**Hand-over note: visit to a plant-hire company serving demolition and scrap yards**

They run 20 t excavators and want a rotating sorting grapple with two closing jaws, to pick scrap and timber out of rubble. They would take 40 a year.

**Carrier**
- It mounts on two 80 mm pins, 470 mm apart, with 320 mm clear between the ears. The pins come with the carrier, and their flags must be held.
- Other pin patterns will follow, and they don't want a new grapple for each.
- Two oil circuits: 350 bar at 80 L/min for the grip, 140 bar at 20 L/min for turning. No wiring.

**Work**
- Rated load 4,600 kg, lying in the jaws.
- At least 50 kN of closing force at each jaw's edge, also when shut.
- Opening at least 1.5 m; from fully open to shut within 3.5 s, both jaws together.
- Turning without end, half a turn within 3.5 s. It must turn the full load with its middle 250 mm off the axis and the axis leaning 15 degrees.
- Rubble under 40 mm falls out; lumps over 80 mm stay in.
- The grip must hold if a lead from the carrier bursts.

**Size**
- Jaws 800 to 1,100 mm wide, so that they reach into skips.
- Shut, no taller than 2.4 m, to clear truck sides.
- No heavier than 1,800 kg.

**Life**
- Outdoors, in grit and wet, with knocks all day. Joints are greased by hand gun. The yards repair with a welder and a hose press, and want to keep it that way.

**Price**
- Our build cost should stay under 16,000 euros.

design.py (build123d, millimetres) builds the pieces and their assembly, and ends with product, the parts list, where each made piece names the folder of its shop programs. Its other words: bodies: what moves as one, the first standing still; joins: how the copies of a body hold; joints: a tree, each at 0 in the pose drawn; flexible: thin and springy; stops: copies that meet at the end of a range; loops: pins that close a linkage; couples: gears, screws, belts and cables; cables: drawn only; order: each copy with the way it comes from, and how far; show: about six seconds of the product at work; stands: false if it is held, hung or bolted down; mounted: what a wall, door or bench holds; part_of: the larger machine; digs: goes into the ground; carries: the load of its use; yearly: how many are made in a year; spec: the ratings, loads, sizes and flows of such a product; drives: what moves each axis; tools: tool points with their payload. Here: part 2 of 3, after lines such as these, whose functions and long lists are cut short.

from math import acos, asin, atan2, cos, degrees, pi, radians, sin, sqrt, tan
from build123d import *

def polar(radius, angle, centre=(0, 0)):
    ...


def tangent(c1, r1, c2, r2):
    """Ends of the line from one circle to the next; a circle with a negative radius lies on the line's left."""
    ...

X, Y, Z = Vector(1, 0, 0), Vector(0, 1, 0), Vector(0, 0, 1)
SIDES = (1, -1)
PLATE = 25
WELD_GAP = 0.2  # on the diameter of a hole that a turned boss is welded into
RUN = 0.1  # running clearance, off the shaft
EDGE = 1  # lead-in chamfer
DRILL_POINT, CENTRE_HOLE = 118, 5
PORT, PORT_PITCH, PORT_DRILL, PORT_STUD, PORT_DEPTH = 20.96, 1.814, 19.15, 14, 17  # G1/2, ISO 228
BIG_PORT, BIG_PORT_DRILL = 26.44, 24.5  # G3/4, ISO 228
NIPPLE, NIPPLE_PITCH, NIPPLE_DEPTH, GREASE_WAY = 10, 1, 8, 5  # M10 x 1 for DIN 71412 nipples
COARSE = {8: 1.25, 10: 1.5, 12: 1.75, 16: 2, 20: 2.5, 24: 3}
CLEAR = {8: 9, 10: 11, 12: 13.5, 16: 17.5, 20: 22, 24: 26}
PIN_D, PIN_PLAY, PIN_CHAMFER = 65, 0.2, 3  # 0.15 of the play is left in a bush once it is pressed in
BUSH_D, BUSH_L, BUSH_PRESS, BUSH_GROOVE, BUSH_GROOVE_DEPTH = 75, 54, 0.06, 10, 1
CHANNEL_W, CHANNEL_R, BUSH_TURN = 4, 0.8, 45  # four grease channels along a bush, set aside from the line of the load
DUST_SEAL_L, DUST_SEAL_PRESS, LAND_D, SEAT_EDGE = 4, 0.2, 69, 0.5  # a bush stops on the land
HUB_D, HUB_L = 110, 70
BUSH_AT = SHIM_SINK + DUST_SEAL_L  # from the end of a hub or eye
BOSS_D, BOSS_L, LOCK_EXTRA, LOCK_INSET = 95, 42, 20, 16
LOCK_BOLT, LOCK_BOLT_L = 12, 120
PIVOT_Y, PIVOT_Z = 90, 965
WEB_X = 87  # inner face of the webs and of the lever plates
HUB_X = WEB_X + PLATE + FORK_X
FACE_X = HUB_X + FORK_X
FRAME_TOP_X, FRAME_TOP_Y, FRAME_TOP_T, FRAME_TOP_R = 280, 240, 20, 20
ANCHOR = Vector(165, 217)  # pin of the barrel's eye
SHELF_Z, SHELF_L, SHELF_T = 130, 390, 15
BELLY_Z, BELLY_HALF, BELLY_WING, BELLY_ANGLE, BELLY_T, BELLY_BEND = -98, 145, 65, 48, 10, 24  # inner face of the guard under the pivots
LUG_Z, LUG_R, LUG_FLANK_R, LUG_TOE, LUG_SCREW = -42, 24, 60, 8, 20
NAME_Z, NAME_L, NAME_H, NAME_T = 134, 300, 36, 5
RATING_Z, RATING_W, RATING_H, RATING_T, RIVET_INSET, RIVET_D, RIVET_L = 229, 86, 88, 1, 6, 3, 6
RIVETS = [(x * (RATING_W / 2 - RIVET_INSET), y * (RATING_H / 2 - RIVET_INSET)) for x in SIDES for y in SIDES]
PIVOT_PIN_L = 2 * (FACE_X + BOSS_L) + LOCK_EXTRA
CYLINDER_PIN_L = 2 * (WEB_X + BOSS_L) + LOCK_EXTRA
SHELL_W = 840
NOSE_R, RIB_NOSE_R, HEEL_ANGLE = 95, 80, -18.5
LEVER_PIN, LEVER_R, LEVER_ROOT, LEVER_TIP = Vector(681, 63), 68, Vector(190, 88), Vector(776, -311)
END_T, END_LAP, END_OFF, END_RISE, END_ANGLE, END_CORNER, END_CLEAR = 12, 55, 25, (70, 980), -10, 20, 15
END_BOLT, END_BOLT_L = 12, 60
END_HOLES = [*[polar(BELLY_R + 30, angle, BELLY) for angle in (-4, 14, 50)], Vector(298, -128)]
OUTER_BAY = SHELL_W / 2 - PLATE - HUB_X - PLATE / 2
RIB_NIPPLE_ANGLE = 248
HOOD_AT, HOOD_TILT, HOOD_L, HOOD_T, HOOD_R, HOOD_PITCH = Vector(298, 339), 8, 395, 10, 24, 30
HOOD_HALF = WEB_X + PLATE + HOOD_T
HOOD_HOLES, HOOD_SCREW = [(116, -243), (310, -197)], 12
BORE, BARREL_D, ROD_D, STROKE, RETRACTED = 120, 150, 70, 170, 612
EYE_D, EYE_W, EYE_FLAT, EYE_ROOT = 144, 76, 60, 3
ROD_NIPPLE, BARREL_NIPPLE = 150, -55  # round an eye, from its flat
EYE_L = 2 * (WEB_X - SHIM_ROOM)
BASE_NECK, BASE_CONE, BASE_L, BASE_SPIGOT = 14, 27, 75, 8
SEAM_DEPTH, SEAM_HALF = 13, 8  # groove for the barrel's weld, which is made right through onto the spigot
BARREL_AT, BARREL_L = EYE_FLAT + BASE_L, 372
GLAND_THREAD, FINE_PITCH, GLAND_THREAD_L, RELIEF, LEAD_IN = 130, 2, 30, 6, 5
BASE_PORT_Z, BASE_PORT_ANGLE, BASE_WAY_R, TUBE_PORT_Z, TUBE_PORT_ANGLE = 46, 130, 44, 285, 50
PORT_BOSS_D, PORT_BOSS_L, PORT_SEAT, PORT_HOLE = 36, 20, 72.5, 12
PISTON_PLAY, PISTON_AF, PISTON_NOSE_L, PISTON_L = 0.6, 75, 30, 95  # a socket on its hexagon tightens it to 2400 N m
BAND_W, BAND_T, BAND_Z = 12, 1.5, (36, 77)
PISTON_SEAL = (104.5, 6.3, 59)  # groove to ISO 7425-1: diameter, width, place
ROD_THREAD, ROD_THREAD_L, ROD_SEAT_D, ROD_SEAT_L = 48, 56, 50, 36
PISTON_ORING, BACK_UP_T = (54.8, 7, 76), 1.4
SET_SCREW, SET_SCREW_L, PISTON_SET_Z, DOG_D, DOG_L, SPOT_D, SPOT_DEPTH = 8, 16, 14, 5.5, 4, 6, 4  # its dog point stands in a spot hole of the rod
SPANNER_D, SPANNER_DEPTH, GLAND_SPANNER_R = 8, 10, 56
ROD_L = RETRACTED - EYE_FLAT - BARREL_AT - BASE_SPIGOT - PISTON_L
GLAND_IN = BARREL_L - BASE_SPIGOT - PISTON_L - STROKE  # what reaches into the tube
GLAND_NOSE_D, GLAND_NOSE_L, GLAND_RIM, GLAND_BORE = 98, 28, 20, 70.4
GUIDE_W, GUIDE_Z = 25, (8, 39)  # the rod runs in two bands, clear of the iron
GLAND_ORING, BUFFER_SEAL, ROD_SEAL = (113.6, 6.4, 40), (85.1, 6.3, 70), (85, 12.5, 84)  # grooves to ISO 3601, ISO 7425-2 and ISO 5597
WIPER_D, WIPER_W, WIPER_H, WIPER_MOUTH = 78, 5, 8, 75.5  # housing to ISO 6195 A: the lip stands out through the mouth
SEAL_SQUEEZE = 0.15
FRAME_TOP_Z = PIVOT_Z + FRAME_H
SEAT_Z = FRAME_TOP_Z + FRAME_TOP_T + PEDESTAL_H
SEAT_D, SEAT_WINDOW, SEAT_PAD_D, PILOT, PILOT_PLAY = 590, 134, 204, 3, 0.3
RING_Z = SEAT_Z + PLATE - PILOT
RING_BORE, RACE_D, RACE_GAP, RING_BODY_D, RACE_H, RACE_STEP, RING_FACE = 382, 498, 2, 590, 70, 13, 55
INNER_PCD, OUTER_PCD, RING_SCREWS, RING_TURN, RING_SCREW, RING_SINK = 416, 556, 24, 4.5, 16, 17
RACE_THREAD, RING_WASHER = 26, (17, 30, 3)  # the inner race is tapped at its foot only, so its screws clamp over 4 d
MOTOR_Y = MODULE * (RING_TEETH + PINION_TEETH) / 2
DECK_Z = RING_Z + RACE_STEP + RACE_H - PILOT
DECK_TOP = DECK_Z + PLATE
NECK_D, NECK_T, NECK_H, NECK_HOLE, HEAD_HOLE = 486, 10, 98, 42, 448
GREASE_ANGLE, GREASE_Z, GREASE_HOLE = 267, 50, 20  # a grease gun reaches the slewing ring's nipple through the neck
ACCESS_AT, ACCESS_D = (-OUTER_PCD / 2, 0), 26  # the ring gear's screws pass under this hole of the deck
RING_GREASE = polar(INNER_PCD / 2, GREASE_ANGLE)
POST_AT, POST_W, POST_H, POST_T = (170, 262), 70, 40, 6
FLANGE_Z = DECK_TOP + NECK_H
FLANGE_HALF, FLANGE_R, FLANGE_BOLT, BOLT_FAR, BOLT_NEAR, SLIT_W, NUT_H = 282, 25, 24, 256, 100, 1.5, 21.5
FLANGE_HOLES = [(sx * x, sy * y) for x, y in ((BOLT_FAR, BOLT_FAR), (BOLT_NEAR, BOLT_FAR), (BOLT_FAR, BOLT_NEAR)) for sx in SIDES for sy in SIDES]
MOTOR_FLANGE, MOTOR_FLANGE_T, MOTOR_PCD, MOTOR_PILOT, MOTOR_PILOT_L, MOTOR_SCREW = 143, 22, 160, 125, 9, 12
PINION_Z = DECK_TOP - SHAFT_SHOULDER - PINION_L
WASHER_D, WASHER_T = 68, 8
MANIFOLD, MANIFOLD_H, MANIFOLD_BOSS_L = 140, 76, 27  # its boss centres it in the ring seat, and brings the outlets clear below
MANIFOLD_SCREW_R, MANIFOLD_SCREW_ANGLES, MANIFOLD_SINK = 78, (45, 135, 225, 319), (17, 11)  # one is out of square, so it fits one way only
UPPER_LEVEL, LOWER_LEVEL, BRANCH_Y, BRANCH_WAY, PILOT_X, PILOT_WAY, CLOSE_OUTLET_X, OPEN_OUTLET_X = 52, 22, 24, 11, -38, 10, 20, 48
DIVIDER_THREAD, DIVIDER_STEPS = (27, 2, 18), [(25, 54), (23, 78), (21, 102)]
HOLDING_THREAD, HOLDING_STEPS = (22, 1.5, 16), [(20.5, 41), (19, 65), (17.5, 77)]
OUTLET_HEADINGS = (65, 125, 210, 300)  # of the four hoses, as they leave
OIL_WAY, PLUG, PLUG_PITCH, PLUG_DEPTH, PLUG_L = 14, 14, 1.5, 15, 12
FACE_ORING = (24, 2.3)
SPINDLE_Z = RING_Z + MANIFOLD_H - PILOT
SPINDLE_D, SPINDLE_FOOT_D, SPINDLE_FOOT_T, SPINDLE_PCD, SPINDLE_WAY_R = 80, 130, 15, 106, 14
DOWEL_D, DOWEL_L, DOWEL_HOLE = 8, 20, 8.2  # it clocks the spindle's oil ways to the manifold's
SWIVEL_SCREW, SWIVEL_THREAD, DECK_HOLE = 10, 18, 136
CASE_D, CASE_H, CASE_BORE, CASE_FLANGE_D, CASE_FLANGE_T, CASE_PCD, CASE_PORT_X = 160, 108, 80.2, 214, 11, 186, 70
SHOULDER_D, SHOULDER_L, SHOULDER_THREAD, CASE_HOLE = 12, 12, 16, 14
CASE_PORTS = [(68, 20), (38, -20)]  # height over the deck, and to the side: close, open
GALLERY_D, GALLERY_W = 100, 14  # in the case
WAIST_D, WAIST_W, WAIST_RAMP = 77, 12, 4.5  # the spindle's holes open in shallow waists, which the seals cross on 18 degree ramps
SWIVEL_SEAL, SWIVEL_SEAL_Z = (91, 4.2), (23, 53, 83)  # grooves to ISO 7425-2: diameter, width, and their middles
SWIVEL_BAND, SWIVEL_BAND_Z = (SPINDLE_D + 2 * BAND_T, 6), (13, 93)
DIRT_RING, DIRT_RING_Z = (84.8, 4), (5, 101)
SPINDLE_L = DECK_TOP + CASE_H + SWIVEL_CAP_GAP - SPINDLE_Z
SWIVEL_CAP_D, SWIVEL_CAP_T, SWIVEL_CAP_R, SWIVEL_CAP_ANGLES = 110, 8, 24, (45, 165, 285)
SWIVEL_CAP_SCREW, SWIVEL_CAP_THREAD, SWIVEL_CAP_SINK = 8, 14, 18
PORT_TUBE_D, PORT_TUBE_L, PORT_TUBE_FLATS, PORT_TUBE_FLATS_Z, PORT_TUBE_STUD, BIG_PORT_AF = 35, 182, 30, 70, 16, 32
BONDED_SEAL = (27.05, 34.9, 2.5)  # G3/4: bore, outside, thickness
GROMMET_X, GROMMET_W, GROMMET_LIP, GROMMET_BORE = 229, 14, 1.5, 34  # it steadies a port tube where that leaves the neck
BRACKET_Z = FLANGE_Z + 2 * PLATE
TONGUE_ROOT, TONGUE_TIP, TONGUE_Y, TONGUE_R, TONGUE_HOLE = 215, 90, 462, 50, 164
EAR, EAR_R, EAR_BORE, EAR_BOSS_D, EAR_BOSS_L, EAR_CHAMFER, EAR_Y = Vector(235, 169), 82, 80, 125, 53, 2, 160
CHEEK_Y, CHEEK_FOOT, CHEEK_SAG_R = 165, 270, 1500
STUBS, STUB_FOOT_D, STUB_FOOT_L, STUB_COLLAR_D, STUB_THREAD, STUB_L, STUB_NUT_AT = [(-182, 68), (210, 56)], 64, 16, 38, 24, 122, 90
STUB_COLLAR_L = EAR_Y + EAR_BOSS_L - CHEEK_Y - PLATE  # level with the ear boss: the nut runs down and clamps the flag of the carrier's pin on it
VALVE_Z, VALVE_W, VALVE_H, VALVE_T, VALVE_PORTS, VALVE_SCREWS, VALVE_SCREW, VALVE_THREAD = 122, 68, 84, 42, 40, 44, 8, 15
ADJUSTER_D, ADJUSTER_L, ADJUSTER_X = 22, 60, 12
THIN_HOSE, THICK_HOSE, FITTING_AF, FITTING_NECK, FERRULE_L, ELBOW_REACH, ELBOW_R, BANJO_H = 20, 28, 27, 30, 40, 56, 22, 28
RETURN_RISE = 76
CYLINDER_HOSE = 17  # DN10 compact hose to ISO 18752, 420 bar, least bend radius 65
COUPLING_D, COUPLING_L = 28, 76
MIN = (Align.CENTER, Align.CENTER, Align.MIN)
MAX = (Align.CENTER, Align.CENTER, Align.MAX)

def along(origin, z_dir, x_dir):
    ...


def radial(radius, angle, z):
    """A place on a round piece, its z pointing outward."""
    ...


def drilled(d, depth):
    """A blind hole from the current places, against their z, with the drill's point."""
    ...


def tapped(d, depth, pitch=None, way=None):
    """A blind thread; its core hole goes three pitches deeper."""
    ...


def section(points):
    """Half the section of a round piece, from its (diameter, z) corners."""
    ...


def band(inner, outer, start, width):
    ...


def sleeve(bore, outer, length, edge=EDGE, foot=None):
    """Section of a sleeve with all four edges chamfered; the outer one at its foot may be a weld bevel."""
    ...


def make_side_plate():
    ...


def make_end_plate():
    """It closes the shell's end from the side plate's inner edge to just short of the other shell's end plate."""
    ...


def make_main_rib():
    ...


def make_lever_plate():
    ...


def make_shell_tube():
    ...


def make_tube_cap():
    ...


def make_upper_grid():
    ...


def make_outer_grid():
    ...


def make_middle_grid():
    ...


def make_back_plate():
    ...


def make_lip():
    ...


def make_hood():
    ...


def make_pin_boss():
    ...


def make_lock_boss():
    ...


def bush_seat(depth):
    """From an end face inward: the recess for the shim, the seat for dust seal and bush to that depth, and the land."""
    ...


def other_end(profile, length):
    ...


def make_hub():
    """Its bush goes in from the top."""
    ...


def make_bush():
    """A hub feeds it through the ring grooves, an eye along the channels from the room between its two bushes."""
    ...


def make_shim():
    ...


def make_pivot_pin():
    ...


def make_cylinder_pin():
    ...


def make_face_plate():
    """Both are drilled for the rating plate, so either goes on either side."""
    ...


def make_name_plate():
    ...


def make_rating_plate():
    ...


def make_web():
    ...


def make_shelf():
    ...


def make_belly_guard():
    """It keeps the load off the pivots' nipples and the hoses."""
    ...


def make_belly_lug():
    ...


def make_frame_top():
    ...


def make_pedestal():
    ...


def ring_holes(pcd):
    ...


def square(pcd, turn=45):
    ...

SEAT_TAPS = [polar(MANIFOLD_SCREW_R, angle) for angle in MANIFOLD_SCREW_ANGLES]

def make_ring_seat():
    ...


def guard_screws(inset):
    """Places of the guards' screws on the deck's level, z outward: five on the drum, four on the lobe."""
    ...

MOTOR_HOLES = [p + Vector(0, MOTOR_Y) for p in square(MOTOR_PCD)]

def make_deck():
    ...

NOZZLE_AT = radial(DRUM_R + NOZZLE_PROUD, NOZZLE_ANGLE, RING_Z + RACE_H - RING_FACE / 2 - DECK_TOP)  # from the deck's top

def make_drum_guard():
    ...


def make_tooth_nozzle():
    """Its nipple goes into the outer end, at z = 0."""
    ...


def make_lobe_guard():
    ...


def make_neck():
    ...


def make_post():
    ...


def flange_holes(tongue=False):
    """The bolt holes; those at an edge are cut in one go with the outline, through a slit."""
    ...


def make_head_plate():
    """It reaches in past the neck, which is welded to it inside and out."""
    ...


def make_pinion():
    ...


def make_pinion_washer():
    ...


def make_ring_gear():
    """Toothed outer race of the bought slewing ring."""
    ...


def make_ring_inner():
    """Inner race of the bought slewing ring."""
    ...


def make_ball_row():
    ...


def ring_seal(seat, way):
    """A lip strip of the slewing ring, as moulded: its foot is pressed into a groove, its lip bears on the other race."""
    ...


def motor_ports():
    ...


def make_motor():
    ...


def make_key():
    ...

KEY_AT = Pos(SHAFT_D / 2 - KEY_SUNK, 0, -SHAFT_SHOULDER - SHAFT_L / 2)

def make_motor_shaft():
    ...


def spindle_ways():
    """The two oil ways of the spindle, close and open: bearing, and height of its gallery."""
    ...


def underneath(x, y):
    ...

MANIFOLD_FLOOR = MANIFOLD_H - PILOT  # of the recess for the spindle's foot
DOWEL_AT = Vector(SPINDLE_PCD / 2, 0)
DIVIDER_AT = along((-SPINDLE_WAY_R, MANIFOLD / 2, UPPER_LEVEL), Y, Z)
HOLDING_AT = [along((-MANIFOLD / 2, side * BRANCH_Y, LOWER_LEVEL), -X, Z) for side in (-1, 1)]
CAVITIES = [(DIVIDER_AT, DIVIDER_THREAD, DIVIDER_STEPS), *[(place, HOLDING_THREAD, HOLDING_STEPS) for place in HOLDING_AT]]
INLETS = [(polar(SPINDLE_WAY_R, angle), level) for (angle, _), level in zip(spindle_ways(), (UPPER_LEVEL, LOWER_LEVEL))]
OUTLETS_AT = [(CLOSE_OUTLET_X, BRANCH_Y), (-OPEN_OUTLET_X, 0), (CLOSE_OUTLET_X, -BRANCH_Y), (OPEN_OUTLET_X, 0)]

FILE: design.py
# Plugged ways (mouth, diameter, depth): two from the divider to the holding valves, the gallery for opening, and the pilot way from that to both valves.
PLUGGED = [*[(underneath(-SPINDLE_WAY_R, side * BRANCH_Y), PORT_HOLE, MANIFOLD_BOSS_L + UPPER_LEVEL) for side in SIDES],
           (radial(MANIFOLD / 2, 0, LOWER_LEVEL), PORT_HOLE, (MANIFOLD + PORT_HOLE) / 2 + OPEN_OUTLET_X),
           (along((PILOT_X, -MANIFOLD / 2, LOWER_LEVEL), -Y, Z), PILOT_WAY, MANIFOLD / 2 + BRANCH_Y)]
BRANCH_L = (MANIFOLD + PORT_HOLE) / 2 + CLOSE_OUTLET_X  # through a holding valve's cavity to its outlet


def make_manifold():
    """Closing oil is split by the flow divider, and each half goes through its own holding valve to one piston; the rod sides share a gallery."""
    boss, foot = SEAT_WINDOW - RUN, -MANIFOLD_BOSS_L
    with BuildPart() as block:
        Box(MANIFOLD, MANIFOLD, MANIFOLD_H, align=MIN)
        revolve(section([(0, foot), (boss - 2 * EDGE, foot), (boss, foot + EDGE), (boss, 0), (0, 0)]), Axis.Z)
        revolve(section([(0, MANIFOLD_FLOOR), (SPINDLE_FOOT_D, MANIFOLD_FLOOR), (SPINDLE_FOOT_D, MANIFOLD_H - SEAT_EDGE),
                         (SPINDLE_FOOT_D + 2 * SEAT_EDGE, MANIFOLD_H), (0, MANIFOLD_H)]), Axis.Z, mode=Mode.SUBTRACT)
        for place, (size, _, depth), steps in CAVITIES:
            with Locations(place):
                Hole(size / 2, depth)
                for step in steps:
                    drilled(*step)
        with Locations(*HOLDING_AT):
            drilled(PORT_HOLE, BRANCH_L)
        for place, d, depth in PLUGGED:
            with Locations(place):
                tapped(PLUG, PLUG_DEPTH, PLUG_PITCH)
                drilled(d, depth)
        for at, level in INLETS:
            with Locations(at + MANIFOLD_FLOOR * Z):
                Hole(FACE_ORING[0] / 2, FACE_ORING[1])
                drilled(BRANCH_WAY, MANIFOLD_FLOOR - level)
        with Locations(*[underneath(*at) for at in OUTLETS_AT]):
            tapped(PORT, PORT_DEPTH, PORT_PITCH)
            drilled(BRANCH_WAY, MANIFOLD_BOSS_L + LOWER_LEVEL)
        with Locations(*[p + MANIFOLD_H * Z for p in SEAT_TAPS]):
            CounterBoreHole(CLEAR[SWIVEL_SCREW] / 2, MANIFOLD_SINK[0] / 2, MANIFOLD_SINK[1])
        with Locations(*[p + MANIFOLD_FLOOR * Z for p in square(SPINDLE_PCD)]):
            tapped(SWIVEL_SCREW, SWIVEL_THREAD)
        with Locations(DOWEL_AT + MANIFOLD_FLOOR * Z):
            drilled(DOWEL_D, DOWEL_L / 2 + 2)
    return block.part


def waist(z, d):
    """The corners of one waist of the spindle, between lands of that diameter."""
    half, ramp = WAIST_W / 2, WAIST_RAMP * (d - WAIST_D) / (SPINDLE_D - RUN - WAIST_D)
    return [(d, z - half - ramp), (WAIST_D, z - half), (WAIST_D, z + half), (d, z + half + ramp)]


def make_swivel_spindle():
    d, foot = SPINDLE_D - RUN, SPINDLE_FOOT_D - RUN
    with BuildPart() as spindle:
        revolve(section([(0, 0), (foot - 2 * SEAT_EDGE, 0), (foot, SEAT_EDGE), (foot, SPINDLE_FOOT_T), (d, SPINDLE_FOOT_T),
                         *[corner for _, z in reversed(spindle_ways()) for corner in waist(z, d)],
                         (d, SPINDLE_L - LEAD_IN), (WAIST_D, SPINDLE_L), (0, SPINDLE_L)]), Axis.Z)
        for angle, z in spindle_ways():
            with Locations(along(polar(SPINDLE_WAY_R, angle), -Z, X)):
                drilled(OIL_WAY, z + OIL_WAY / 2)
            with Locations(radial(WAIST_D / 2, angle, z)):
                drilled(PORT_HOLE, WAIST_D / 2 - SPINDLE_WAY_R)
        with Locations(*square(SPINDLE_PCD)):
            Hole(CLEAR[SWIVEL_SCREW] / 2)
        with Locations(DOWEL_AT):
            Hole(DOWEL_HOLE / 2)
        with Locations(*[polar(SWIVEL_CAP_R, a) + Vector(0, 0, SPINDLE_L) for a in SWIVEL_CAP_ANGLES]):
            tapped(SWIVEL_CAP_SCREW, SWIVEL_CAP_THREAD)
    return spindle.part


def case_profile():
    return [(CASE_FLANGE_D, 0), (CASE_FLANGE_D, CASE_FLANGE_T), (CASE_D, CASE_FLANGE_T), (CASE_D, CASE_H - EDGE), (CASE_D - 2 * EDGE, CASE_H)]


def case_ports():
    return [Pos(0, y) * radial(CASE_PORT_X, 0, z) for z, y in CASE_PORTS]


CASE_GROOVES = {"dirt ring": (DIRT_RING, DIRT_RING_Z), "guide band": (SWIVEL_BAND, SWIVEL_BAND_Z), "seal": (SWIVEL_SEAL, SWIVEL_SEAL_Z),
                "oil": ((GALLERY_D, GALLERY_W), [z for z, _ in CASE_PORTS])}


def make_swivel_case():
    with BuildPart() as case:
        revolve(section([(CASE_BORE, EDGE), (CASE_BORE + 2 * EDGE, 0), *case_profile(), (CASE_BORE + 2 * EDGE, CASE_H),
                         (CASE_BORE, CASE_H - EDGE)]), Axis.Z)
        for (d, width), middles in CASE_GROOVES.values():
            for z in middles:
                revolve(band(SPINDLE_D, d, z - width / 2, width), Axis.Z, mode=Mode.SUBTRACT)
        with Locations(*case_ports()):
            Cylinder(PORT_TUBE_D / 2 + 1, CASE_D / 2 - CASE_PORT_X, align=MIN, mode=Mode.SUBTRACT)
            tapped(BIG_PORT, PORT_DEPTH, PORT_PITCH)
            Hole(PORT_HOLE / 2, CASE_PORT_X)
        with Locations(*square(CASE_PCD)):
            Hole(CASE_HOLE / 2)
    return case.part


def make_swivel_cap():
    with BuildPart() as cap:
        Cylinder(SWIVEL_CAP_D / 2, SWIVEL_CAP_T, align=MAX)
        with Locations(*[polar(SWIVEL_CAP_R, a) for a in SWIVEL_CAP_ANGLES]):
            CounterSinkHole(CLEAR[SWIVEL_CAP_SCREW] / 2, SWIVEL_CAP_SINK / 2, counter_sink_angle=90)
    return cap.part


def threaded_end(d, pitch, length, z=0, way=-1):
    """Corners of a male thread from its chamfered tip to the shoulder at z, with a relief of two pitches."""
    root = d - 1.5 * pitch
    return [(root, z + way * length), (d, z + way * (length - 0.75 * pitch)), (d, z + way * 2 * pitch), (root, z + way * 2 * pitch), (root, z)]


def make_port_tube():
    with BuildPart() as tube:
        revolve(section([(PORT_HOLE, -PORT_TUBE_STUD), *threaded_end(BIG_PORT, PORT_PITCH, PORT_TUBE_STUD), (PORT_TUBE_D, 0),
                         (PORT_TUBE_D, PORT_TUBE_L), (PORT_HOLE, PORT_TUBE_L)]), Axis.Z)
        with Locations((0, 0, PORT_TUBE_L)):
            tapped(PORT, PORT_DEPTH, PORT_PITCH)
        with Locations(*[radial(BIG_PORT_AF / 2, angle, PORT_TUBE_FLATS_Z) for angle in (0, 180)]):
            Box(PORT_TUBE_FLATS, PORT_TUBE_D, PORT_TUBE_D, align=MIN, mode=Mode.SUBTRACT)
    return tube.part


# ======== Cylinder


def eye_profile():
    """From one end to the middle ring."""
    ring = (EYE_L - EYE_W) / 2
    return [(BOSS_D - 2 * EDGE, 0), (BOSS_D, EDGE), (BOSS_D, ring - EYE_ROOT), (BOSS_D + 2 * EYE_ROOT, ring), (EYE_D - 2 * EDGE, ring), (EYE_D, ring + EDGE)]


def cylinder_eye(nipple):
    half = [*reversed(eye_profile()), *bush_seat(BUSH_AT + BUSH_L)]
    with BuildPart() as eye:
        revolve(section([*half, *other_end(half, EYE_L)]), Axis.Z)
        split(bisect_by=Plane.YZ.offset(EYE_FLAT), keep=Keep.BOTTOM)
        with Locations(radial(EYE_D / 2, nipple, EYE_L / 2)):
            tapped(NIPPLE, NIPPLE_DEPTH, NIPPLE_PITCH)
            Hole(GREASE_WAY / 2, EYE_D / 2)
    return eye.part


def make_cylinder_eye():
    return cylinder_eye(ROD_NIPPLE)


def make_barrel_eye():
    return cylinder_eye(BARREL_NIPPLE)


def base_profile():
    plug = BORE - 2 * RUN
    return [(ROD_D, 0), (ROD_D, BASE_NECK), (BARREL_D, BASE_CONE), (BARREL_D, BASE_L - SEAM_HALF), (BARREL_D - 2 * SEAM_DEPTH, BASE_L),
            (plug, BASE_L), (plug, BASE_L + BASE_SPIGOT - EDGE), (plug - 2 * EDGE, BASE_L + BASE_SPIGOT)]


BASE_PORT, TUBE_PORT = radial(PORT_SEAT, 0, BASE_PORT_Z), radial(PORT_SEAT, 0, TUBE_PORT_Z)
BASE_WAY = Pos(BASE_WAY_R, 0, BASE_L + BASE_SPIGOT)


def make_barrel_base():
    with BuildPart() as base:
        revolve(section([(0, 0), *base_profile(), (0, BASE_L + BASE_SPIGOT)]), Axis.Z)
        with Locations(BASE_PORT):
            Cylinder(PORT_BOSS_D / 2 - 1, PORT_BOSS_L, align=MIN, mode=Mode.SUBTRACT)
            tapped(PORT, PORT_DEPTH, PORT_PITCH)
            drilled(PORT_HOLE, PORT_SEAT - BASE_WAY_R + PORT_HOLE / 2)
        with Locations(BASE_WAY):
            drilled(BRANCH_WAY, BASE_L + BASE_SPIGOT - BASE_PORT_Z)
    return base.part


THREAD_FOOT = BARREL_L - GLAND_THREAD_L - RELIEF


def make_barrel_tube():
    with BuildPart() as tube:
        revolve(section([(BORE, 0), (BARREL_D - 2 * SEAM_DEPTH, 0), (BARREL_D, SEAM_HALF), (BARREL_D, BARREL_L), (GLAND_THREAD, BARREL_L),
                         (GLAND_THREAD, THREAD_FOOT), (BORE + 3, THREAD_FOOT), (BORE, THREAD_FOOT - LEAD_IN)]), Axis.Z)
        with Locations(TUBE_PORT):
            Cylinder((PORT_BOSS_D + WELD_GAP) / 2, PORT_BOSS_L, align=MIN, mode=Mode.SUBTRACT)
            Hole(PORT_HOLE / 2, PORT_SEAT)
    return tube.part


def make_port_boss():
    with BuildPart() as piece:
        Cylinder(PORT_BOSS_D / 2, PORT_BOSS_L, align=MIN)
        chamfer(piece.edges().sort_by(Axis.Z)[-1], EDGE)
        Hole(PORT_DRILL / 2)
        with Locations((0, 0, PORT_BOSS_L)):
            Hole(PORT / 2, PORT_DEPTH)
    return piece.part


def rod_profile():
    """From the threaded end to the face for the eye; z = 0 is the shoulder for the piston."""
    d, seat = ROD_D - RUN, ROD_SEAT_D - RUN / 2
    return [*threaded_end(ROD_THREAD, FINE_PITCH, ROD_THREAD_L, -ROD_SEAT_L), (ROD_THREAD, -ROD_SEAT_L), (seat, 3 - ROD_SEAT_L), (seat, 0),
            (d - 3, 0), (d, LEAD_IN), (d, ROD_L)]


ROD_SPOT = radial(ROD_THREAD / 2, 0, PISTON_SET_Z - PISTON_L)


def make_rod():
    with BuildPart() as rod:
        revolve(section([(0, -ROD_SEAT_L - ROD_THREAD_L), *rod_profile(), (0, ROD_L)]), Axis.Z)
        with Locations(ROD_SPOT):
            drilled(SPOT_D, SPOT_DEPTH)
    return rod.part


def piston_profile():
    d, nose = BORE - PISTON_PLAY, round(PISTON_AF / cos(pi / 6)) + 1
    return [(PISTON_AF - 2 * EDGE, 0), (nose, (nose - PISTON_AF + 2 * EDGE) / 2 * tan(pi / 6)), (nose, PISTON_NOSE_L), (d - 2 * EDGE, PISTON_NOSE_L),
            (d, PISTON_NOSE_L + EDGE), (d, PISTON_L - EDGE), (d - 2 * EDGE, PISTON_L)]


def piston_hexagon():
    with BuildSketch() as flats:
        RegularPolygon(PISTON_AF / 2, 6, major_radius=False, rotation=30)
    return flats.sketch


PISTON_GROOVES = [PISTON_SEAL, *[(BORE - RUN - 2 * BAND_T, BAND_W, z) for z in BAND_Z]]
PISTON_STEP = PISTON_L - ROD_SEAT_L - 2


def make_piston():
    with BuildPart() as piston:
        revolve(section([(ROD_THREAD, 0), *piston_profile(), (ROD_SEAT_D + 2 * EDGE, PISTON_L), (ROD_SEAT_D, PISTON_L - EDGE),
                         (ROD_SEAT_D, PISTON_STEP), (ROD_THREAD, PISTON_STEP)]), Axis.Z)
        for d, width, z in PISTON_GROOVES:
            revolve(band(d, BORE, z, width), Axis.Z, mode=Mode.SUBTRACT)
        revolve(band(ROD_SEAT_D, PISTON_ORING[0], PISTON_ORING[2], PISTON_ORING[1]), Axis.Z, mode=Mode.SUBTRACT)
        with BuildSketch():
            Circle(BORE / 2)
            add(piston_hexagon(), mode=Mode.SUBTRACT)
        extrude(amount=PISTON_NOSE_L, mode=Mode.SUBTRACT)
        with Locations(radial(PISTON_AF / 2, 0, PISTON_SET_Z)):
            Hole(SET_SCREW / 2, PISTON_AF / 2)
    return piston.part


def gland_profile():
    d, thread = BORE - RUN, threaded_end(GLAND_THREAD, FINE_PITCH, GLAND_THREAD_L, GLAND_IN)
    return [(GLAND_NOSE_D - 2 * EDGE, 0), (GLAND_NOSE_D, EDGE), (GLAND_NOSE_D, GLAND_NOSE_L), (d - 2, GLAND_NOSE_L), (d, GLAND_NOSE_L + 3),
            (d, thread[0][1]), *thread, (BARREL_D, GLAND_IN), (BARREL_D, GLAND_IN + GLAND_RIM - 2), (BARREL_D - 4, GLAND_IN + GLAND_RIM)]


GLAND_L = GLAND_IN + GLAND_RIM
WIPER_Z = GLAND_L - WIPER_H
GLAND_GROOVES = {"first guide band": (ROD_D + 2 * BAND_T, GUIDE_W, GUIDE_Z[0]), "second guide band": (ROD_D + 2 * BAND_T, GUIDE_W, GUIDE_Z[1]),
                 "buffer seal": BUFFER_SEAL, "rod seal": ROD_SEAL, "wiper": (WIPER_D, WIPER_W, WIPER_Z)}


def make_gland():
    with BuildPart() as gland:
        revolve(section([(GLAND_BORE, 0), *gland_profile(), (WIPER_MOUTH, GLAND_L), (WIPER_MOUTH, WIPER_Z), (GLAND_BORE, WIPER_Z)]), Axis.Z)
        revolve(band(GLAND_ORING[0], BORE, GLAND_ORING[2], GLAND_ORING[1]), Axis.Z, mode=Mode.SUBTRACT)
        for d, width, z in GLAND_GROOVES.values():
            revolve(band(ROD_D, d, z, width), Axis.Z, mode=Mode.SUBTRACT)
        with Locations(*[p + Vector(0, 0, GLAND_L) for p in square(2 * GLAND_SPANNER_R)]):
            drilled(SPANNER_D, SPANNER_DEPTH)
    return gland.part


# ======== Head bracket


def make_bracket_base():
    with BuildPart() as base:
        with BuildSketch() as outline:
            RectangleRounded(2 * FLANGE_HALF, 2 * FLANGE_HALF, FLANGE_R)
            Polygon((-TONGUE_ROOT, FLANGE_HALF), (TONGUE_ROOT, FLANGE_HALF), (TONGUE_TIP, TONGUE_Y), (-TONGUE_TIP, TONGUE_Y), align=None)
            fillet(outline.vertices().group_by(Axis.Y)[-1], TONGUE_R)
            add(flange_holes(tongue=True), mode=Mode.SUBTRACT)
        extrude(amount=PLATE)
        with Locations((0, MOTOR_Y)):
            Hole(TONGUE_HOLE / 2)
    return base.part


def make_cheek():
    side = tangent((CHEEK_FOOT, 0), 0, EAR, -EAR_R)[1]
    lean = degrees(asin(EAR.X / (CHEEK_SAG_R + EAR_R)))
    crown = polar(EAR_R, 90 + lean, EAR)
    with BuildPart() as cheek:
        with BuildSketch():
            with BuildLine():
                Polyline((0, 0), (CHEEK_FOOT, 0), side)
                ThreePointArc(side, polar(EAR_R, 45, EAR), crown)
                mirror(about=Plane.YZ)
                RadiusArc(crown, (-crown.X, crown.Y), CHEEK_SAG_R)
            make_face()
            with Locations(EAR, (-EAR.X, EAR.Y)):
                Circle((EAR_BOSS_D + WELD_GAP) / 2, mode=Mode.SUBTRACT)
        extrude(amount=PLATE, dir=(0, 0, 1))
        with Locations(*[(side * VALVE_SCREWS / 2, VALVE_Z, PLATE) for side in (1, -1)]):
            tapped(VALVE_SCREW, VALVE_THREAD)
    return cheek.part


def make_ear_boss():
    with BuildPart() as piece:
        revolve(sleeve(EAR_BORE, EAR_BOSS_D, EAR_BOSS_L, EAR_CHAMFER), Axis.Z)
    return piece.part


def stub_profile():
    return [(STUB_FOOT_D, 0), (STUB_FOOT_D, 5), (STUB_COLLAR_D, STUB_FOOT_L), (STUB_COLLAR_D, STUB_COLLAR_L),
            *threaded_end(STUB_THREAD, COARSE[STUB_THREAD], STUB_L - STUB_COLLAR_L, STUB_COLLAR_L, 1)[::-1]]


def make_hose_stub():
    with BuildPart() as stub:
        revolve(section([(0, 0), *stub_profile(), (2 * CENTRE_HOLE * tan(radians(30)), STUB_L), (0, STUB_L - CENTRE_HOLE)]), Axis.Z)
    return stub.part


# ======== Bought hydraulics, seals and fasteners


def valve_ports():
    """Left and right upper, then left and right lower, as seen from outside."""
    return [along((side * VALVE_W / 2, up * VALVE_PORTS / 2, VALVE_T / 2), (side, 0, 0), (0, 1, 0)) for up in (1, -1) for side in (-1, 1)]


def valve(adjusters):
    with BuildPart() as block:
        Box(VALVE_W, VALVE_H, VALVE_T, align=MIN)
        chamfer(block.edges(), EDGE)
        for up in adjusters:
            with Locations(along((up * ADJUSTER_X, up * VALVE_H / 2, VALVE_T / 2), (0, up, 0), (1, 0, 0))):
                add(hexagon(ADJUSTER_D, 12))
                Cylinder(ADJUSTER_D / 2 - 2, ADJUSTER_L * 0.6, align=MIN)
                Cylinder(ADJUSTER_D / 4, ADJUSTER_L, align=MIN)
        with Locations(*valve_ports()):
            Hole(PORT / 2, PORT_DEPTH)
            Hole(PORT_HOLE / 2, VALVE_W)
        with GridLocations(VALVE_SCREWS, 0, 2, 1):
            Hole(CLEAR[VALVE_SCREW] / 2)
    return block.part


def cartridge(thread, steps, ports, pilots=()):
    """What lies in the cavity of a screw-in valve, drawn open: a sealed land in each step, a waist at each side port, and the last port at its nose."""
    half, way = PORT_HOLE / 2 + 1, PORT_HOLE - 1
    nose = steps[-2][1] + 10
    with BuildPart() as body:
        Cylinder(thread[0] / 2, thread[2] - 2 * thread[1], align=MAX)
        for d, depth in steps:
            Cylinder(d / 2, min(depth - 1, nose), align=MAX)
        for depth in (*ports, *pilots):
            revolve(band(way + 5, thread[0], -depth - half, 2 * half + 2 * (depth in ports)), Axis.Z, mode=Mode.SUBTRACT)
        with Locations(*[radial(0, 0, -depth) for depth in ports]):
            Hole(way / 2)
        with Locations((0, 0, -nose)):
            Cylinder(way / 2, nose - ports[0] + way / 2, align=MIN, mode=Mode.SUBTRACT)
    return body.part


def make_flow_divider():
    with BuildPart() as divider:
        add(cartridge(DIVIDER_THREAD, DIVIDER_STEPS, [MANIFOLD / 2 - BRANCH_Y, MANIFOLD / 2]))
        add(hexagon(32, 14))
    return divider.part


def make_holding_valve():
    with BuildPart() as holding:
        add(cartridge(HOLDING_THREAD, HOLDING_STEPS, [MANIFOLD / 2 - SPINDLE_WAY_R], [MANIFOLD / 2 + PILOT_X]))
        add(hexagon(27, 30))
        add(hexagon(17, 6, 30))
        Cylinder(5, 48, align=MIN)
    return holding.part


def hexagon(across, height, z=0):
    """A hexagon with its corners turned off at both ends."""
    corner = across / cos(pi / 6)
    cut = (corner - across) / 2 * tan(pi / 6)
    with BuildPart() as prism:
        with BuildSketch(Plane.XY.offset(z)):
            RegularPolygon(corner / 2, 6)
        extrude(amount=height)
        revolve(section([(0, z), (across - 0.2, z), (corner + 1, z + cut + 0.35), (corner + 1, z + height - cut - 0.35),
                         (across - 0.2, z + height), (0, z + height)]), Axis.Z, mode=Mode.INTERSECT)
    return prism.part


def mouth(bends):
    """Where the hose leaves its fitting: along z, along x from a swept elbow, or back against z from two."""
    tail = ELBOW_R + 4 + FERRULE_L
    return [Pos(0, 0, FITTING_NECK + FERRULE_L), along((tail, 0, ELBOW_REACH), (1, 0, 0), (0, 1, 0)),
            along((RETURN_RISE, 0, ELBOW_REACH - tail), (0, 0, -1), (0, 1, 0))][bends]


def hose_end(hose, bends, stud=PORT, across=FITTING_AF):
    """Adapter, swivel nut and crimped ferrule."""
    with BuildPart() as fitting:
        Cylinder(stud / 2, PORT_STUD, align=MAX)
        Cylinder(PORT / 2, FITTING_NECK, align=MIN)
        add(hexagon(across, 9))
        add(hexagon(FITTING_AF, 14, 13))
        with Locations(mouth(bends)):
            Cylinder(hose / 2 + 2, FERRULE_L, align=MAX)
        with BuildLine(Plane.XZ) as way:
            corners, end = [(0, ELBOW_REACH), (RETURN_RISE, ELBOW_REACH)][:bends], mouth(bends).position
            if corners:
                FilletPolyline((0, -PORT_STUD), *corners, (end.X, end.Z), radius=ELBOW_R)
            else:
                Line((0, -PORT_STUD), (0, end.Z))
        for d, mode in ((PORT_HOLE + 5, Mode.ADD), (PORT_HOLE, Mode.SUBTRACT)):
            with BuildSketch(Plane.XY.offset(-PORT_STUD)):
                Circle(d / 2)
            sweep(path=way.wire(), mode=mode)
    return fitting.part


BANJO_REACH = 24 + FERRULE_L
BANJO_BORE_L = 36  # the hollow bolt is drilled from its tip to just past the hose's way, and is shut under its head


def make_banjo():
    with BuildPart() as banjo:
        Cylinder(PORT / 2, PORT_STUD, align=MAX)
        Cylinder(PORT_BOSS_D / 2 - 2, BANJO_H, align=MIN)
        add(hexagon(FITTING_AF, 8, BANJO_H))
        with Locations(radial(0, 0, BANJO_H / 2)):
            Cylinder(PORT_HOLE / 2 + 3, BANJO_REACH, align=MIN)
        with Locations(radial(BANJO_REACH, 0, BANJO_H / 2)):
            Cylinder(CYLINDER_HOSE / 2 + 2, FERRULE_L, align=MAX)
            Hole(PORT_HOLE / 2 - 1, BANJO_REACH)
        with Locations(upright((0, 0), -PORT_STUD, -1)):
            drilled(PORT_HOLE, BANJO_BORE_L)
    return banjo.part


def make_nipple():
    with BuildPart() as nipple:
        revolve(section([(0, -5.5), (NIPPLE, -5.5), (NIPPLE, 1), (5, 1), (5, 5.5), (6.5, 7), (6.5, 8.5), (4, 10.5), (0, 10.5)]), Axis.Z)
        add(hexagon(11, 4))
    return nipple.part


def make_angle_nipple():
    with BuildPart() as nipple:
        Cylinder(NIPPLE / 2, 5.5, align=MAX)
        add(hexagon(13, GREASE_Z + 7))
        with Locations(radial(4, 0, GREASE_Z)):
            add(make_nipple())
    return nipple.part


def make_access_plug():
    with BuildPart() as plug:
        revolve(section([(0, 2), (ACCESS_D + 6, 2), (ACCESS_D + 6, 0), (ACCESS_D + 0.6, 0), (ACCESS_D + 0.6, -10), (ACCESS_D - 2, -12), (0, -12)]), Axis.Z)
    return plug.part


def seal(bore, outer, width, lip_inside):
    """A seal as moulded, for a gland of these sizes; its lip stands into the face that it runs on."""
    lip = (outer - bore) * SEAL_SQUEEZE / (1 - SEAL_SQUEEZE)
    back, face, tip = (outer, bore + lip, bore - lip) if lip_inside else (bore, outer - lip, outer + lip)
    with BuildPart() as ring:
        revolve(section([(back, 0.5), (face, 0.5), (tip, width * 0.4), (tip, width * 0.6), (face, width - 0.5), (back, width - 0.5)]), Axis.Z)
    return ring.part


def make_wiper():
    """As moulded: its body fills the groove, its lip leans out through the gland's mouth and into the rod."""
    lip = ROD_D - 1
    with BuildPart() as wiper:
        revolve(section([(WIPER_D, 0.1), (WIPER_D, WIPER_W - 0.1), (WIPER_MOUTH - 1, WIPER_W - 0.1), (lip + 2, WIPER_H), (lip, WIPER_H),
                         (GLAND_BORE + 1, WIPER_W / 2), (GLAND_BORE + 1, 0.1)]), Axis.Z)
    return wiper.part


def make_grommet():
    lip = NECK_HOLE + 2 * GROMMET_LIP
    with BuildPart() as grommet:
        revolve(band(GROMMET_BORE, lip, -GROMMET_LIP, GROMMET_W + 2 * GROMMET_LIP), Axis.Z)
        revolve(band(NECK_HOLE + 0.4, lip, 0, GROMMET_W), Axis.Z, mode=Mode.SUBTRACT)
    return grommet.part


def make_coupling():
    """Male half of a flat-face quick coupling, on its hose's ferrule; the hose leaves at z = 0."""
    with BuildPart() as coupling:
        revolve(band(THIN_HOSE, THIN_HOSE + 4, 0, FERRULE_L), Axis.Z)
        add(hexagon(COUPLING_D, COUPLING_L / 3, FERRULE_L))
        revolve(section([(0, FERRULE_L), (COUPLING_D - 1, FERRULE_L), (COUPLING_D - 1, FERRULE_L + COUPLING_L * 0.7),
                         (COUPLING_D - 4, FERRULE_L + COUPLING_L * 0.7), (COUPLING_D - 4, FERRULE_L + COUPLING_L), (0, FERRULE_L + COUPLING_L)]), Axis.Z)
    return coupling.part


def plain_ring(bore, outer, width):
    with BuildPart() as ring:
        revolve(band(bore, outer, 0, width), Axis.Z)
    return ring.part


def o_ring(bore, cord):
    with BuildPart() as ring:
        Torus((bore + cord) / 2, cord / 2)
    return ring.part


HEXAGONS = {12: (18, 7.5), 24: (36, 15)}  # across flats, height of the head
SOCKETS = {8: (13, 6), 10: (16, 8), 12: (18, 10), 16: (24, 14), 20: (30, 17)}  # head, key


def shank(d, length):
    return section([(0, 0), (d, 0), (d, 0.6 - length), (d - 1.2, -length), (0, -length)])


def hex_bolt(d, length):
    with BuildPart() as bolt:
        add(hexagon(*HEXAGONS[d]))
        revolve(shank(d, length), Axis.Z)
    return bolt.part


def make_plug():
    with BuildPart() as plug:
        revolve(shank(PLUG, PLUG_L), Axis.Z)
        Cylinder(19 / 2, 3, align=MIN)
        extrude(key_socket(6, 3), -5, mode=Mode.SUBTRACT)
    return plug.part


def make_dowel():
    with BuildPart() as dowel:
        Cylinder(DOWEL_D / 2, DOWEL_L, align=MIN)
        chamfer(dowel.edges().filter_by(GeomType.CIRCLE), DOWEL_D / 10)
    return dowel.part


def make_drive_rivet():
    with BuildPart() as rivet:
        with BuildSketch(Plane.XZ):
            with BuildLine():
                Polyline((0, 0.6 * RIVET_D), (0, -RIVET_L), (RIVET_D / 2, -RIVET_L), (RIVET_D / 2, 0), (0.9 * RIVET_D, 0))
                RadiusArc((0.9 * RIVET_D, 0), (0, 0.6 * RIVET_D), -RIVET_D)
            make_face()
        revolve(axis=Axis.Z)
    return rivet.part


def shoulder_screw(d, shoulder, length):
    with BuildPart() as screw:
        Cylinder(9, 9, align=MIN)
        Cylinder(shoulder / 2, length, align=MAX)
        revolve(shank(d, length + SHOULDER_THREAD), Axis.Z)
        extrude(key_socket(6, 9), -5, mode=Mode.SUBTRACT)
    return screw.part


def nut(d, height, collar=0):
    with BuildPart() as piece:
        add(hexagon(HEXAGONS[d][0], height))
        if collar:
            Cylinder(HEXAGONS[d][0] / 2 - 1, height + collar, align=MIN)
        Hole(d / 2)
    return piece.part


def key_socket(across, z):
    with BuildSketch(Plane.XY.offset(z)) as socket:
        RegularPolygon(across / 2, 6, major_radius=False)
    return socket.sketch


def cap_screw(d, length):
    with BuildPart() as screw:
        Cylinder(SOCKETS[d][0] / 2, d, align=MIN)
        chamfer(screw.edges().sort_by(Axis.Z)[-1], d / 10)
        revolve(shank(d, length), Axis.Z)
        extrude(key_socket(SOCKETS[d][1], d), -0.55 * d, mode=Mode.SUBTRACT)
    return screw.part


def countersunk_screw(d, length):
    with BuildPart() as screw:
        revolve(shank(d, length), Axis.Z)
        Cone(d / 2, 1.12 * d, 0.62 * d, align=MAX)
        extrude(key_socket(5, 0), -3.5, mode=Mode.SUBTRACT)
    return screw.part


def make_set_screw():
    with BuildPart() as screw:
        revolve(shank(SET_SCREW, SET_SCREW_L - DOG_L), Axis.Z)
        Cylinder(DOG_D / 2, SET_SCREW_L, align=MAX)
        extrude(key_socket(SET_SCREW / 2, 0), -4.7, mode=Mode.SUBTRACT)
    return screw.part


# ======== Places

HALVES = [Rot(0, 0, 180), Rot(0, 0, 0)]  # near, far
FRAME = Pos(0, 0, PIVOT_Z)
SHELLS = [half * Pos(0, PIVOT_Y, PIVOT_Z) for half in HALVES]
PIVOTS = [Vector(side * PIVOT_Y, PIVOT_Z) for side in (-1, 1)]
ANCHORS = [Vector(side * ANCHOR.X, PIVOT_Z + ANCHOR.Y) for side in (-1, 1)]
LEVER_PINS = [Vector(side * (PIVOT_Y + LEVER_PIN.X), PIVOT_Z + LEVER_PIN.Y) for side in (-1, 1)]
SPAN = LEVER_PINS[1] - ANCHORS[1]
EXTENDED = SPAN.length - RETRACTED
CYLINDERS = [half * along((0, ANCHORS[1].X, ANCHORS[1].Y), (0, SPAN.X, SPAN.Y), -X) for half in HALVES]
PISTON_AT = BARREL_AT + BASE_SPIGOT + EXTENDED
GLAND_AT = BARREL_AT + BARREL_L - GLAND_IN


def across(x, at=(0, 0), way=1, turn=0):
    """A place whose z runs along x, through a point (y, z)."""
    at, side = Vector(at), polar(1, turn)
    return along((x, at.X, at.Y), way * X, (0, side.X, side.Y))


def upright(at, z, way=1):
    return along(Vector(at) + z * Z, way * Z, X)


HUBS = [s * across(side * HUB_X, way=side, turn=RIB_NIPPLE_ANGLE) for s in SHELLS for side in SIDES]

BARREL_EYES = [c * along((0, 0, 0), X, Z) for c in CYLINDERS]
ROD_EYES = [c * along((0, 0, SPAN.length), X, -Z) for c in CYLINDERS]
EYES = [*BARREL_EYES, *ROD_EYES]
BUSHED = [*[(place, HUB_L) for place in HUBS], *[(place, EYE_L) for place in EYES]]
ENDS = [place * upright((0, 0), side * length / 2, -side) for place, length in BUSHED for side in SIDES]  # z points into the bore
BUSHES = [end * Pos(0, 0, BUSH_AT) * Rot(0, 0, BUSH_TURN) for end in ENDS[:2 * len(HUBS):2] + ENDS[2 * len(HUBS):]]
NOZZLE = Pos(0, 0, DECK_TOP) * NOZZLE_AT
NIPPLES = [*[place * radial(RIB_NOSE_R, 0, 0) for place in HUBS],
           *[place * radial(EYE_D / 2, angle, 0) for eyes, angle in ((BARREL_EYES, BARREL_NIPPLE), (ROD_EYES, ROD_NIPPLE)) for place in eyes],
           NOZZLE]
LOCKS = [*[(p, PIVOT_PIN_L, 90) for p in PIVOTS], *zip(ANCHORS, [CYLINDER_PIN_L] * 2, (180, 0)), *[(p, CYLINDER_PIN_L, 90) for p in LEVER_PINS]]
PINS = [across(-(length + LOCK_EXTRA) / 2, at, turn=turn) for at, length, turn in LOCKS]
FACES = [FRAME * across(side * (FACE_X + PLATE), way=side, turn=90 - 90 * side) for side in SIDES]  # the outsides of the face plates
BASES = [c * Pos(0, 0, EYE_FLAT) * Rot(0, 0, BASE_PORT_ANGLE) for c in CYLINDERS]
BARRELS = [c * Pos(0, 0, BARREL_AT) * Rot(0, 0, TUBE_PORT_ANGLE) for c in CYLINDERS]
PORT_BOSSES = [barrel * TUBE_PORT for barrel in BARRELS]
# Close and open for the near cylinder, then for the far one; likewise the manifold's outlets.
BANJOS = [port * Rot(0, 0, 180) for base, boss_at in zip(BASES, PORT_BOSSES) for port in (base * BASE_PORT, boss_at * Pos(0, 0, PORT_BOSS_L))]
HOODS = [s * along((0, HOOD_AT.X, HOOD_AT.Y), (0, sin(radians(HOOD_TILT)), cos(radians(HOOD_TILT))),
                   (0, cos(radians(HOOD_TILT)), -sin(radians(HOOD_TILT)))) for s in SHELLS]
HOOD_SCREWS = [h * along((x, side * HOOD_HALF, z), side * Y, X) for h in HOODS for side in SIDES for x, z in HOOD_HOLES]
# The bolts' heads lie inside the shell, the nuts on the end plates.
END_BOLTS = [s * across(side * (SHELL_W / 2 - PLATE), at, -side) for s in SHELLS for side in SIDES for at in END_HOLES]
END_NUTS = [s * across(side * (SHELL_W / 2 + END_T), at, side) for s in SHELLS for side in SIDES for at in END_HOLES]
MOTOR = Pos(0, MOTOR_Y, DECK_TOP)
SHAFT = MOTOR * Rot(0, 0, -90)  # a tooth of the pinion points at a gap of the ring
SWIVEL, SPINDLE, CASE = Pos(0, 0, RING_Z), Pos(0, 0, SPINDLE_Z), Pos(0, 0, DECK_TOP)
PORT_SEALS = [CASE * place for place in case_ports()]
PORT_TUBES = [place * Pos(0, 0, BONDED_SEAL[2]) for place in PORT_SEALS]
GROMMETS = [place * Pos(0, 0, GROMMET_X - CASE_PORT_X) for place in PORT_SEALS]
OUTLETS = [SWIVEL * along(underneath(*at).position, -Z, polar(1, heading)) for at, heading in zip(OUTLETS_AT, OUTLET_HEADINGS)]
CHEEKS = [along((0, side * CHEEK_Y, BRACKET_Z), side * Y, -side * X) for side in (-1, 1)]
GRIP_VALVE, RELIEF_VALVE = [cheek * Pos(0, VALVE_Z, PLATE) for cheek in CHEEKS]
GRIP_PORTS, RELIEF_PORTS = [[v * port for port in valve_ports()] for v in (GRIP_VALVE, RELIEF_VALVE)]
MOTOR_ENDS = [MOTOR * port for port in motor_ports()]
THIN_ENDS = [RELIEF_PORTS[0], RELIEF_PORTS[2], RELIEF_PORTS[3], GRIP_PORTS[3]]
THIN_ELBOWS = [*[t * Pos(0, 0, PORT_TUBE_L) * Rot(0, 0, 90) for t in PORT_TUBES], RELIEF_PORTS[1]]
THICK_END, THICK_ELBOW = GRIP_PORTS[1], GRIP_PORTS[2] * Rot(0, 0, -50)
COUPLING = Plane((-288, -55, 1672), z_dir=(-11, 12, -4)).location

if __name__ == "__main__":
    side_plate, main_rib, lever_plate, hood, lip = make_side_plate(), make_main_rib(), make_lever_plate(), make_hood(), make_lip()
    shell_tube, tube_cap, back_plate = make_shell_tube(), make_tube_cap(), make_back_plate()
    upper_grid, outer_grid, middle_grid = make_upper_grid(), make_outer_grid(), make_middle_grid()
    pin_boss, lock_boss = make_pin_boss(), make_lock_boss()
    hub, bush, shim, pivot_pin, cylinder_pin = make_hub(), make_bush(), make_shim(), make_pivot_pin(), make_cylinder_pin()
    face_plate, web, shelf, name_plate, belly_lug = make_face_plate(), make_web(), make_shelf(), make_name_plate(), make_belly_lug()
    post, port_tube, cheek, ear_boss, hose_stub = make_post(), make_port_tube(), make_cheek(), make_ear_boss(), make_hose_stub()
    eye, barrel_eye, barrel_base, barrel_tube, port_boss = make_cylinder_eye(), make_barrel_eye(), make_barrel_base(), make_barrel_tube(), make_port_boss()
    rod, piston, gland, banjo, nipple = make_rod(), make_piston(), make_gland(), make_banjo(), make_nipple()
    thin_end, thin_elbow, motor_end = hose_end(THIN_HOSE, 0), hose_end(THIN_HOSE, 1), hose_end(THIN_HOSE, 0, BIG_PORT, BIG_PORT_AF)
    dust_seal = seal(PIN_D - PIN_PLAY, BUSH_D + DUST_SEAL_PRESS, DUST_SEAL_L, True)
    swivel_seal, swivel_band, dirt_ring = seal(SPINDLE_D - RUN, *SWIVEL_SEAL, True), plain_ring(SPINDLE_D, SWIVEL_BAND[0], SWIVEL_BAND[1] - 0.2), o_ring(79, 3)
    rod_seal, buffer_seal = [seal(ROD_D - RUN, d, width, True) for d, width, _ in (ROD_SEAL, BUFFER_SEAL)]
    piston_seal, wiper = seal(PISTON_SEAL[0], BORE, PISTON_SEAL[1], False), make_wiper()
    wear_band, rod_band = plain_ring(BORE - RUN - 2 * BAND_T, BORE - RUN, BAND_W - 0.2), plain_ring(ROD_D, ROD_D + 2 * BAND_T, GUIDE_W - 0.2)
    gland_oring, piston_oring, face_oring = o_ring(113, 4), o_ring(49, 3), o_ring(18, 3)
    gland_back_up, piston_back_up = plain_ring(GLAND_ORING[0], BORE, BACK_UP_T), plain_ring(ROD_SEAT_D, PISTON_ORING[0], BACK_UP_T)
    flange_bolt, flange_nut, flange_washer, ring_washer = hex_bolt(24, 90), nut(24, NUT_H, 7.2), plain_ring(25, 44, 4), plain_ring(*RING_WASHER)
    lock_bolt, lock_nut, hood_screw, plug = hex_bolt(12, LOCK_BOLT_L), nut(12, 10.8, 3.6), hex_bolt(12, 30), make_plug()
    end_plate, end_bolt = make_end_plate(), hex_bolt(END_BOLT, END_BOLT_L)
    outer_screw, inner_screw, motor_screw, belly_screw = cap_screw(16, 80), cap_screw(16, 100), cap_screw(12, 45), cap_screw(20, 35)
    guard_screw, spindle_screw, manifold_screw, valve_screw = cap_screw(10, 25), cap_screw(10, 30), cap_screw(10, 80), cap_screw(8, 55)
    cap_fixing, piston_lock, case_screw = countersunk_screw(8, 20), make_set_screw(), shoulder_screw(SWIVEL_SCREW, SHOULDER_D, SHOULDER_L)
    bonded_seal, grommet, holding_valve, rivet = plain_ring(*BONDED_SEAL), make_grommet(), make_holding_valve(), make_drive_rivet()
    bay_x = HUB_X + (PLATE + OUTER_BAY) / 2

    assembly = Compound(children=[
        Pos(0, 0, FLANGE_Z + PLATE) * make_bracket_base(),  # Bracket base-1
        *[place * cheek for place in CHEEKS],  # Cheek
        *[along((x * EAR.X, y * EAR_Y, BRACKET_Z + EAR.Y), y * Y, X) * ear_boss for y in (-1, 1) for x in SIDES],  # Ear boss
        *[CHEEKS[0] * Pos(x, z, PLATE) * hose_stub for x, z in STUBS],  # Hose stub
        *[CHEEKS[0] * Pos(x, z, PLATE + STUB_NUT_AT) * flange_nut for x, z in STUBS],  # Stub nut
        *[upright(at, BRACKET_Z) * Rot(0, 0, 30) * flange_bolt for at in FLANGE_HOLES],  # Flange bolt
        *[upright(at, FLANGE_Z, -1) * flange_washer for at in FLANGE_HOLES],  # Flange washer
        *[upright(at, FLANGE_Z - 4, -1) * flange_nut for at in FLANGE_HOLES],  # Flange nut
        GRIP_VALVE * valve([-1]),  # Grip valve-1
        RELIEF_VALVE * valve([1, -1]),  # Relief valve-1
        *[v * Pos(side * VALVE_SCREWS / 2, 0, VALVE_T) * valve_screw for v in (GRIP_VALVE, RELIEF_VALVE) for side in SIDES],  # Valve screw
        Pos(0, 0, FLANGE_Z) * make_head_plate(),  # Head plate-1
        Pos(0, 0, DECK_TOP) * make_neck(),  # Neck-1
        *[half * Pos(side * POST_AT[0], -POST_AT[1], DECK_TOP) * post for half in HALVES for side in SIDES],  # Post
        Pos(0, 0, DECK_Z) * make_deck(),  # Deck-1
        upright(ACCESS_AT, DECK_TOP) * make_access_plug(),  # Access plug-1
        upright(RING_GREASE, DECK_TOP) * Rot(0, 0, GREASE_ANGLE) * make_angle_nipple(),  # Ring nipple-1
        Pos(0, 0, DECK_TOP) * make_drum_guard(),  # Drum guard-1
        NOZZLE * make_tooth_nozzle(),  # Tooth nozzle-1
        Pos(0, 0, DECK_TOP) * make_lobe_guard(),  # Lobe guard-1
        *[Pos(0, 0, DECK_Z) * place * guard_screw for place in guard_screws(0)],  # Guard screw
        Pos(0, 0, RING_Z + RACE_STEP) * make_ring_inner(),  # Inner race-1
        Pos(0, 0, RING_Z) * make_ring_gear(),  # Ring gear-1
        Pos(0, 0, RING_Z + (RACE_H + RACE_STEP) / 2) * make_ball_row(),  # Ball row-1
        Pos(0, 0, RING_Z + RACE_H) * ring_seal(RACE_D, 1),  # Upper ring seal-1
        Pos(0, 0, RING_Z + RACE_STEP) * ring_seal(RACE_D + 2 * RACE_GAP, -1),  # Lower ring seal-1
        *[upright(at, DECK_TOP) * ring_washer for at in ring_holes(INNER_PCD)],  # Inner race washer
        *[upright(at, DECK_TOP + RING_WASHER[2]) * inner_screw for at in ring_holes(INNER_PCD)],  # Inner race screw
        *[upright(at, RING_Z + RACE_H - RING_SINK) * outer_screw for at in ring_holes(OUTER_PCD)],  # Ring gear screw
        MOTOR * make_motor(),  # Motor-1
        SHAFT * make_motor_shaft(),  # Motor shaft-1
        SHAFT * KEY_AT * make_key(),  # Key-1
        SHAFT * Pos(0, 0, PINION_Z - DECK_TOP) * make_pinion(),  # Pinion-1
        upright((0, MOTOR_Y), PINION_Z, -1) * make_pinion_washer(),  # Pinion washer-1
        upright((0, MOTOR_Y), PINION_Z - WASHER_T, -1) * hex_bolt(12, 35),  # Pinion screw-1
        *[upright(at, DECK_TOP + MOTOR_FLANGE_T) * motor_screw for at in MOTOR_HOLES],  # Motor screw
        CASE * make_swivel_case(),  # Swivel case-1
        *[CASE * Pos(0, 0, z - SWIVEL_SEAL[1] / 2) * swivel_seal for z in SWIVEL_SEAL_Z],  # Swivel seal
        *[CASE * Pos(0, 0, z - SWIVEL_BAND[1] / 2 + 0.1) * swivel_band for z in SWIVEL_BAND_Z],  # Swivel band
        *[CASE * Pos(0, 0, z) * dirt_ring for z in DIRT_RING_Z],  # Dirt ring
        *[upright(at, DECK_TOP + SHOULDER_L) * case_screw for at in square(CASE_PCD)],  # Case screw
        *[place * bonded_seal for place in PORT_SEALS],  # Bonded seal
        *[place * port_tube for place in PORT_TUBES],  # Port tube
        *[place * grommet for place in GROMMETS],  # Grommet
        SPINDLE * make_swivel_spindle(),  # Swivel spindle-1
        *[SPINDLE * upright(at, SPINDLE_FOOT_T) * spindle_screw for at in square(SPINDLE_PCD)],  # Spindle screw
        SPINDLE * Pos(0, 0, SPINDLE_L + SWIVEL_CAP_T) * make_swivel_cap(),  # Swivel cap-1
        *[SPINDLE * upright(polar(SWIVEL_CAP_R, a), SPINDLE_L + SWIVEL_CAP_T) * cap_fixing for a in SWIVEL_CAP_ANGLES],  # Cap screw
        SWIVEL * make_manifold(),  # Manifold-1
        *[SPINDLE * upright(polar(SPINDLE_WAY_R, a), -FACE_ORING[1] / 2) * face_oring for a, _ in spindle_ways()],  # Manifold O-ring
        SPINDLE * upright(DOWEL_AT, -DOWEL_L / 2) * make_dowel(),  # Dowel-1
        SWIVEL * DIVIDER_AT * make_flow_divider(),  # Flow divider-1
        *[SWIVEL * place * holding_valve for place in HOLDING_AT],  # Holding valve
        *[SWIVEL * place * plug for place, _, _ in PLUGGED],  # Plug
        *[SWIVEL * upright(at, MANIFOLD_H - MANIFOLD_SINK[1]) * manifold_screw for at in SEAT_TAPS],  # Manifold screw
        Pos(0, 0, SEAT_Z) * make_ring_seat(),  # Ring seat-1
        Pos(0, 0, FRAME_TOP_Z + FRAME_TOP_T) * make_pedestal(),  # Pedestal-1
        Pos(0, 0, FRAME_TOP_Z) * make_frame_top(),  # Frame top-1
        *[FRAME * across(side * WEB_X, way=side, turn=90 - 90 * side) * web for side in SIDES],  # Web
        *[place * Pos(0, 0, -PLATE) * face_plate for place in FACES],  # Face plate
        *[FRAME * Pos(side * HUB_X, 0, SHELF_Z) * shelf for side in SIDES],  # Shelf
        *[place * Pos(0, NAME_Z) * name_plate for place in FACES],  # Name plate
        FACES[0] * Pos(0, RATING_Z) * make_rating_plate(),  # Rating plate-1
        *[FACES[0] * Pos(x, RATING_Z + y, RATING_T) * rivet for x, y in RIVETS],  # Drive rivet
        FRAME * make_belly_guard(),  # Belly guard-1
        *[place * belly_lug for place in FACES],  # Belly lug
        *[place * Pos(0, LUG_Z, BELLY_T) * belly_screw for place in FACES],  # Belly screw
        *[across(x, at, way) * pin_boss for x, way in ((WEB_X + PLATE, -1), (-WEB_X - PLATE, 1), (FACE_X, 1)) for at in PIVOTS],  # Pin boss
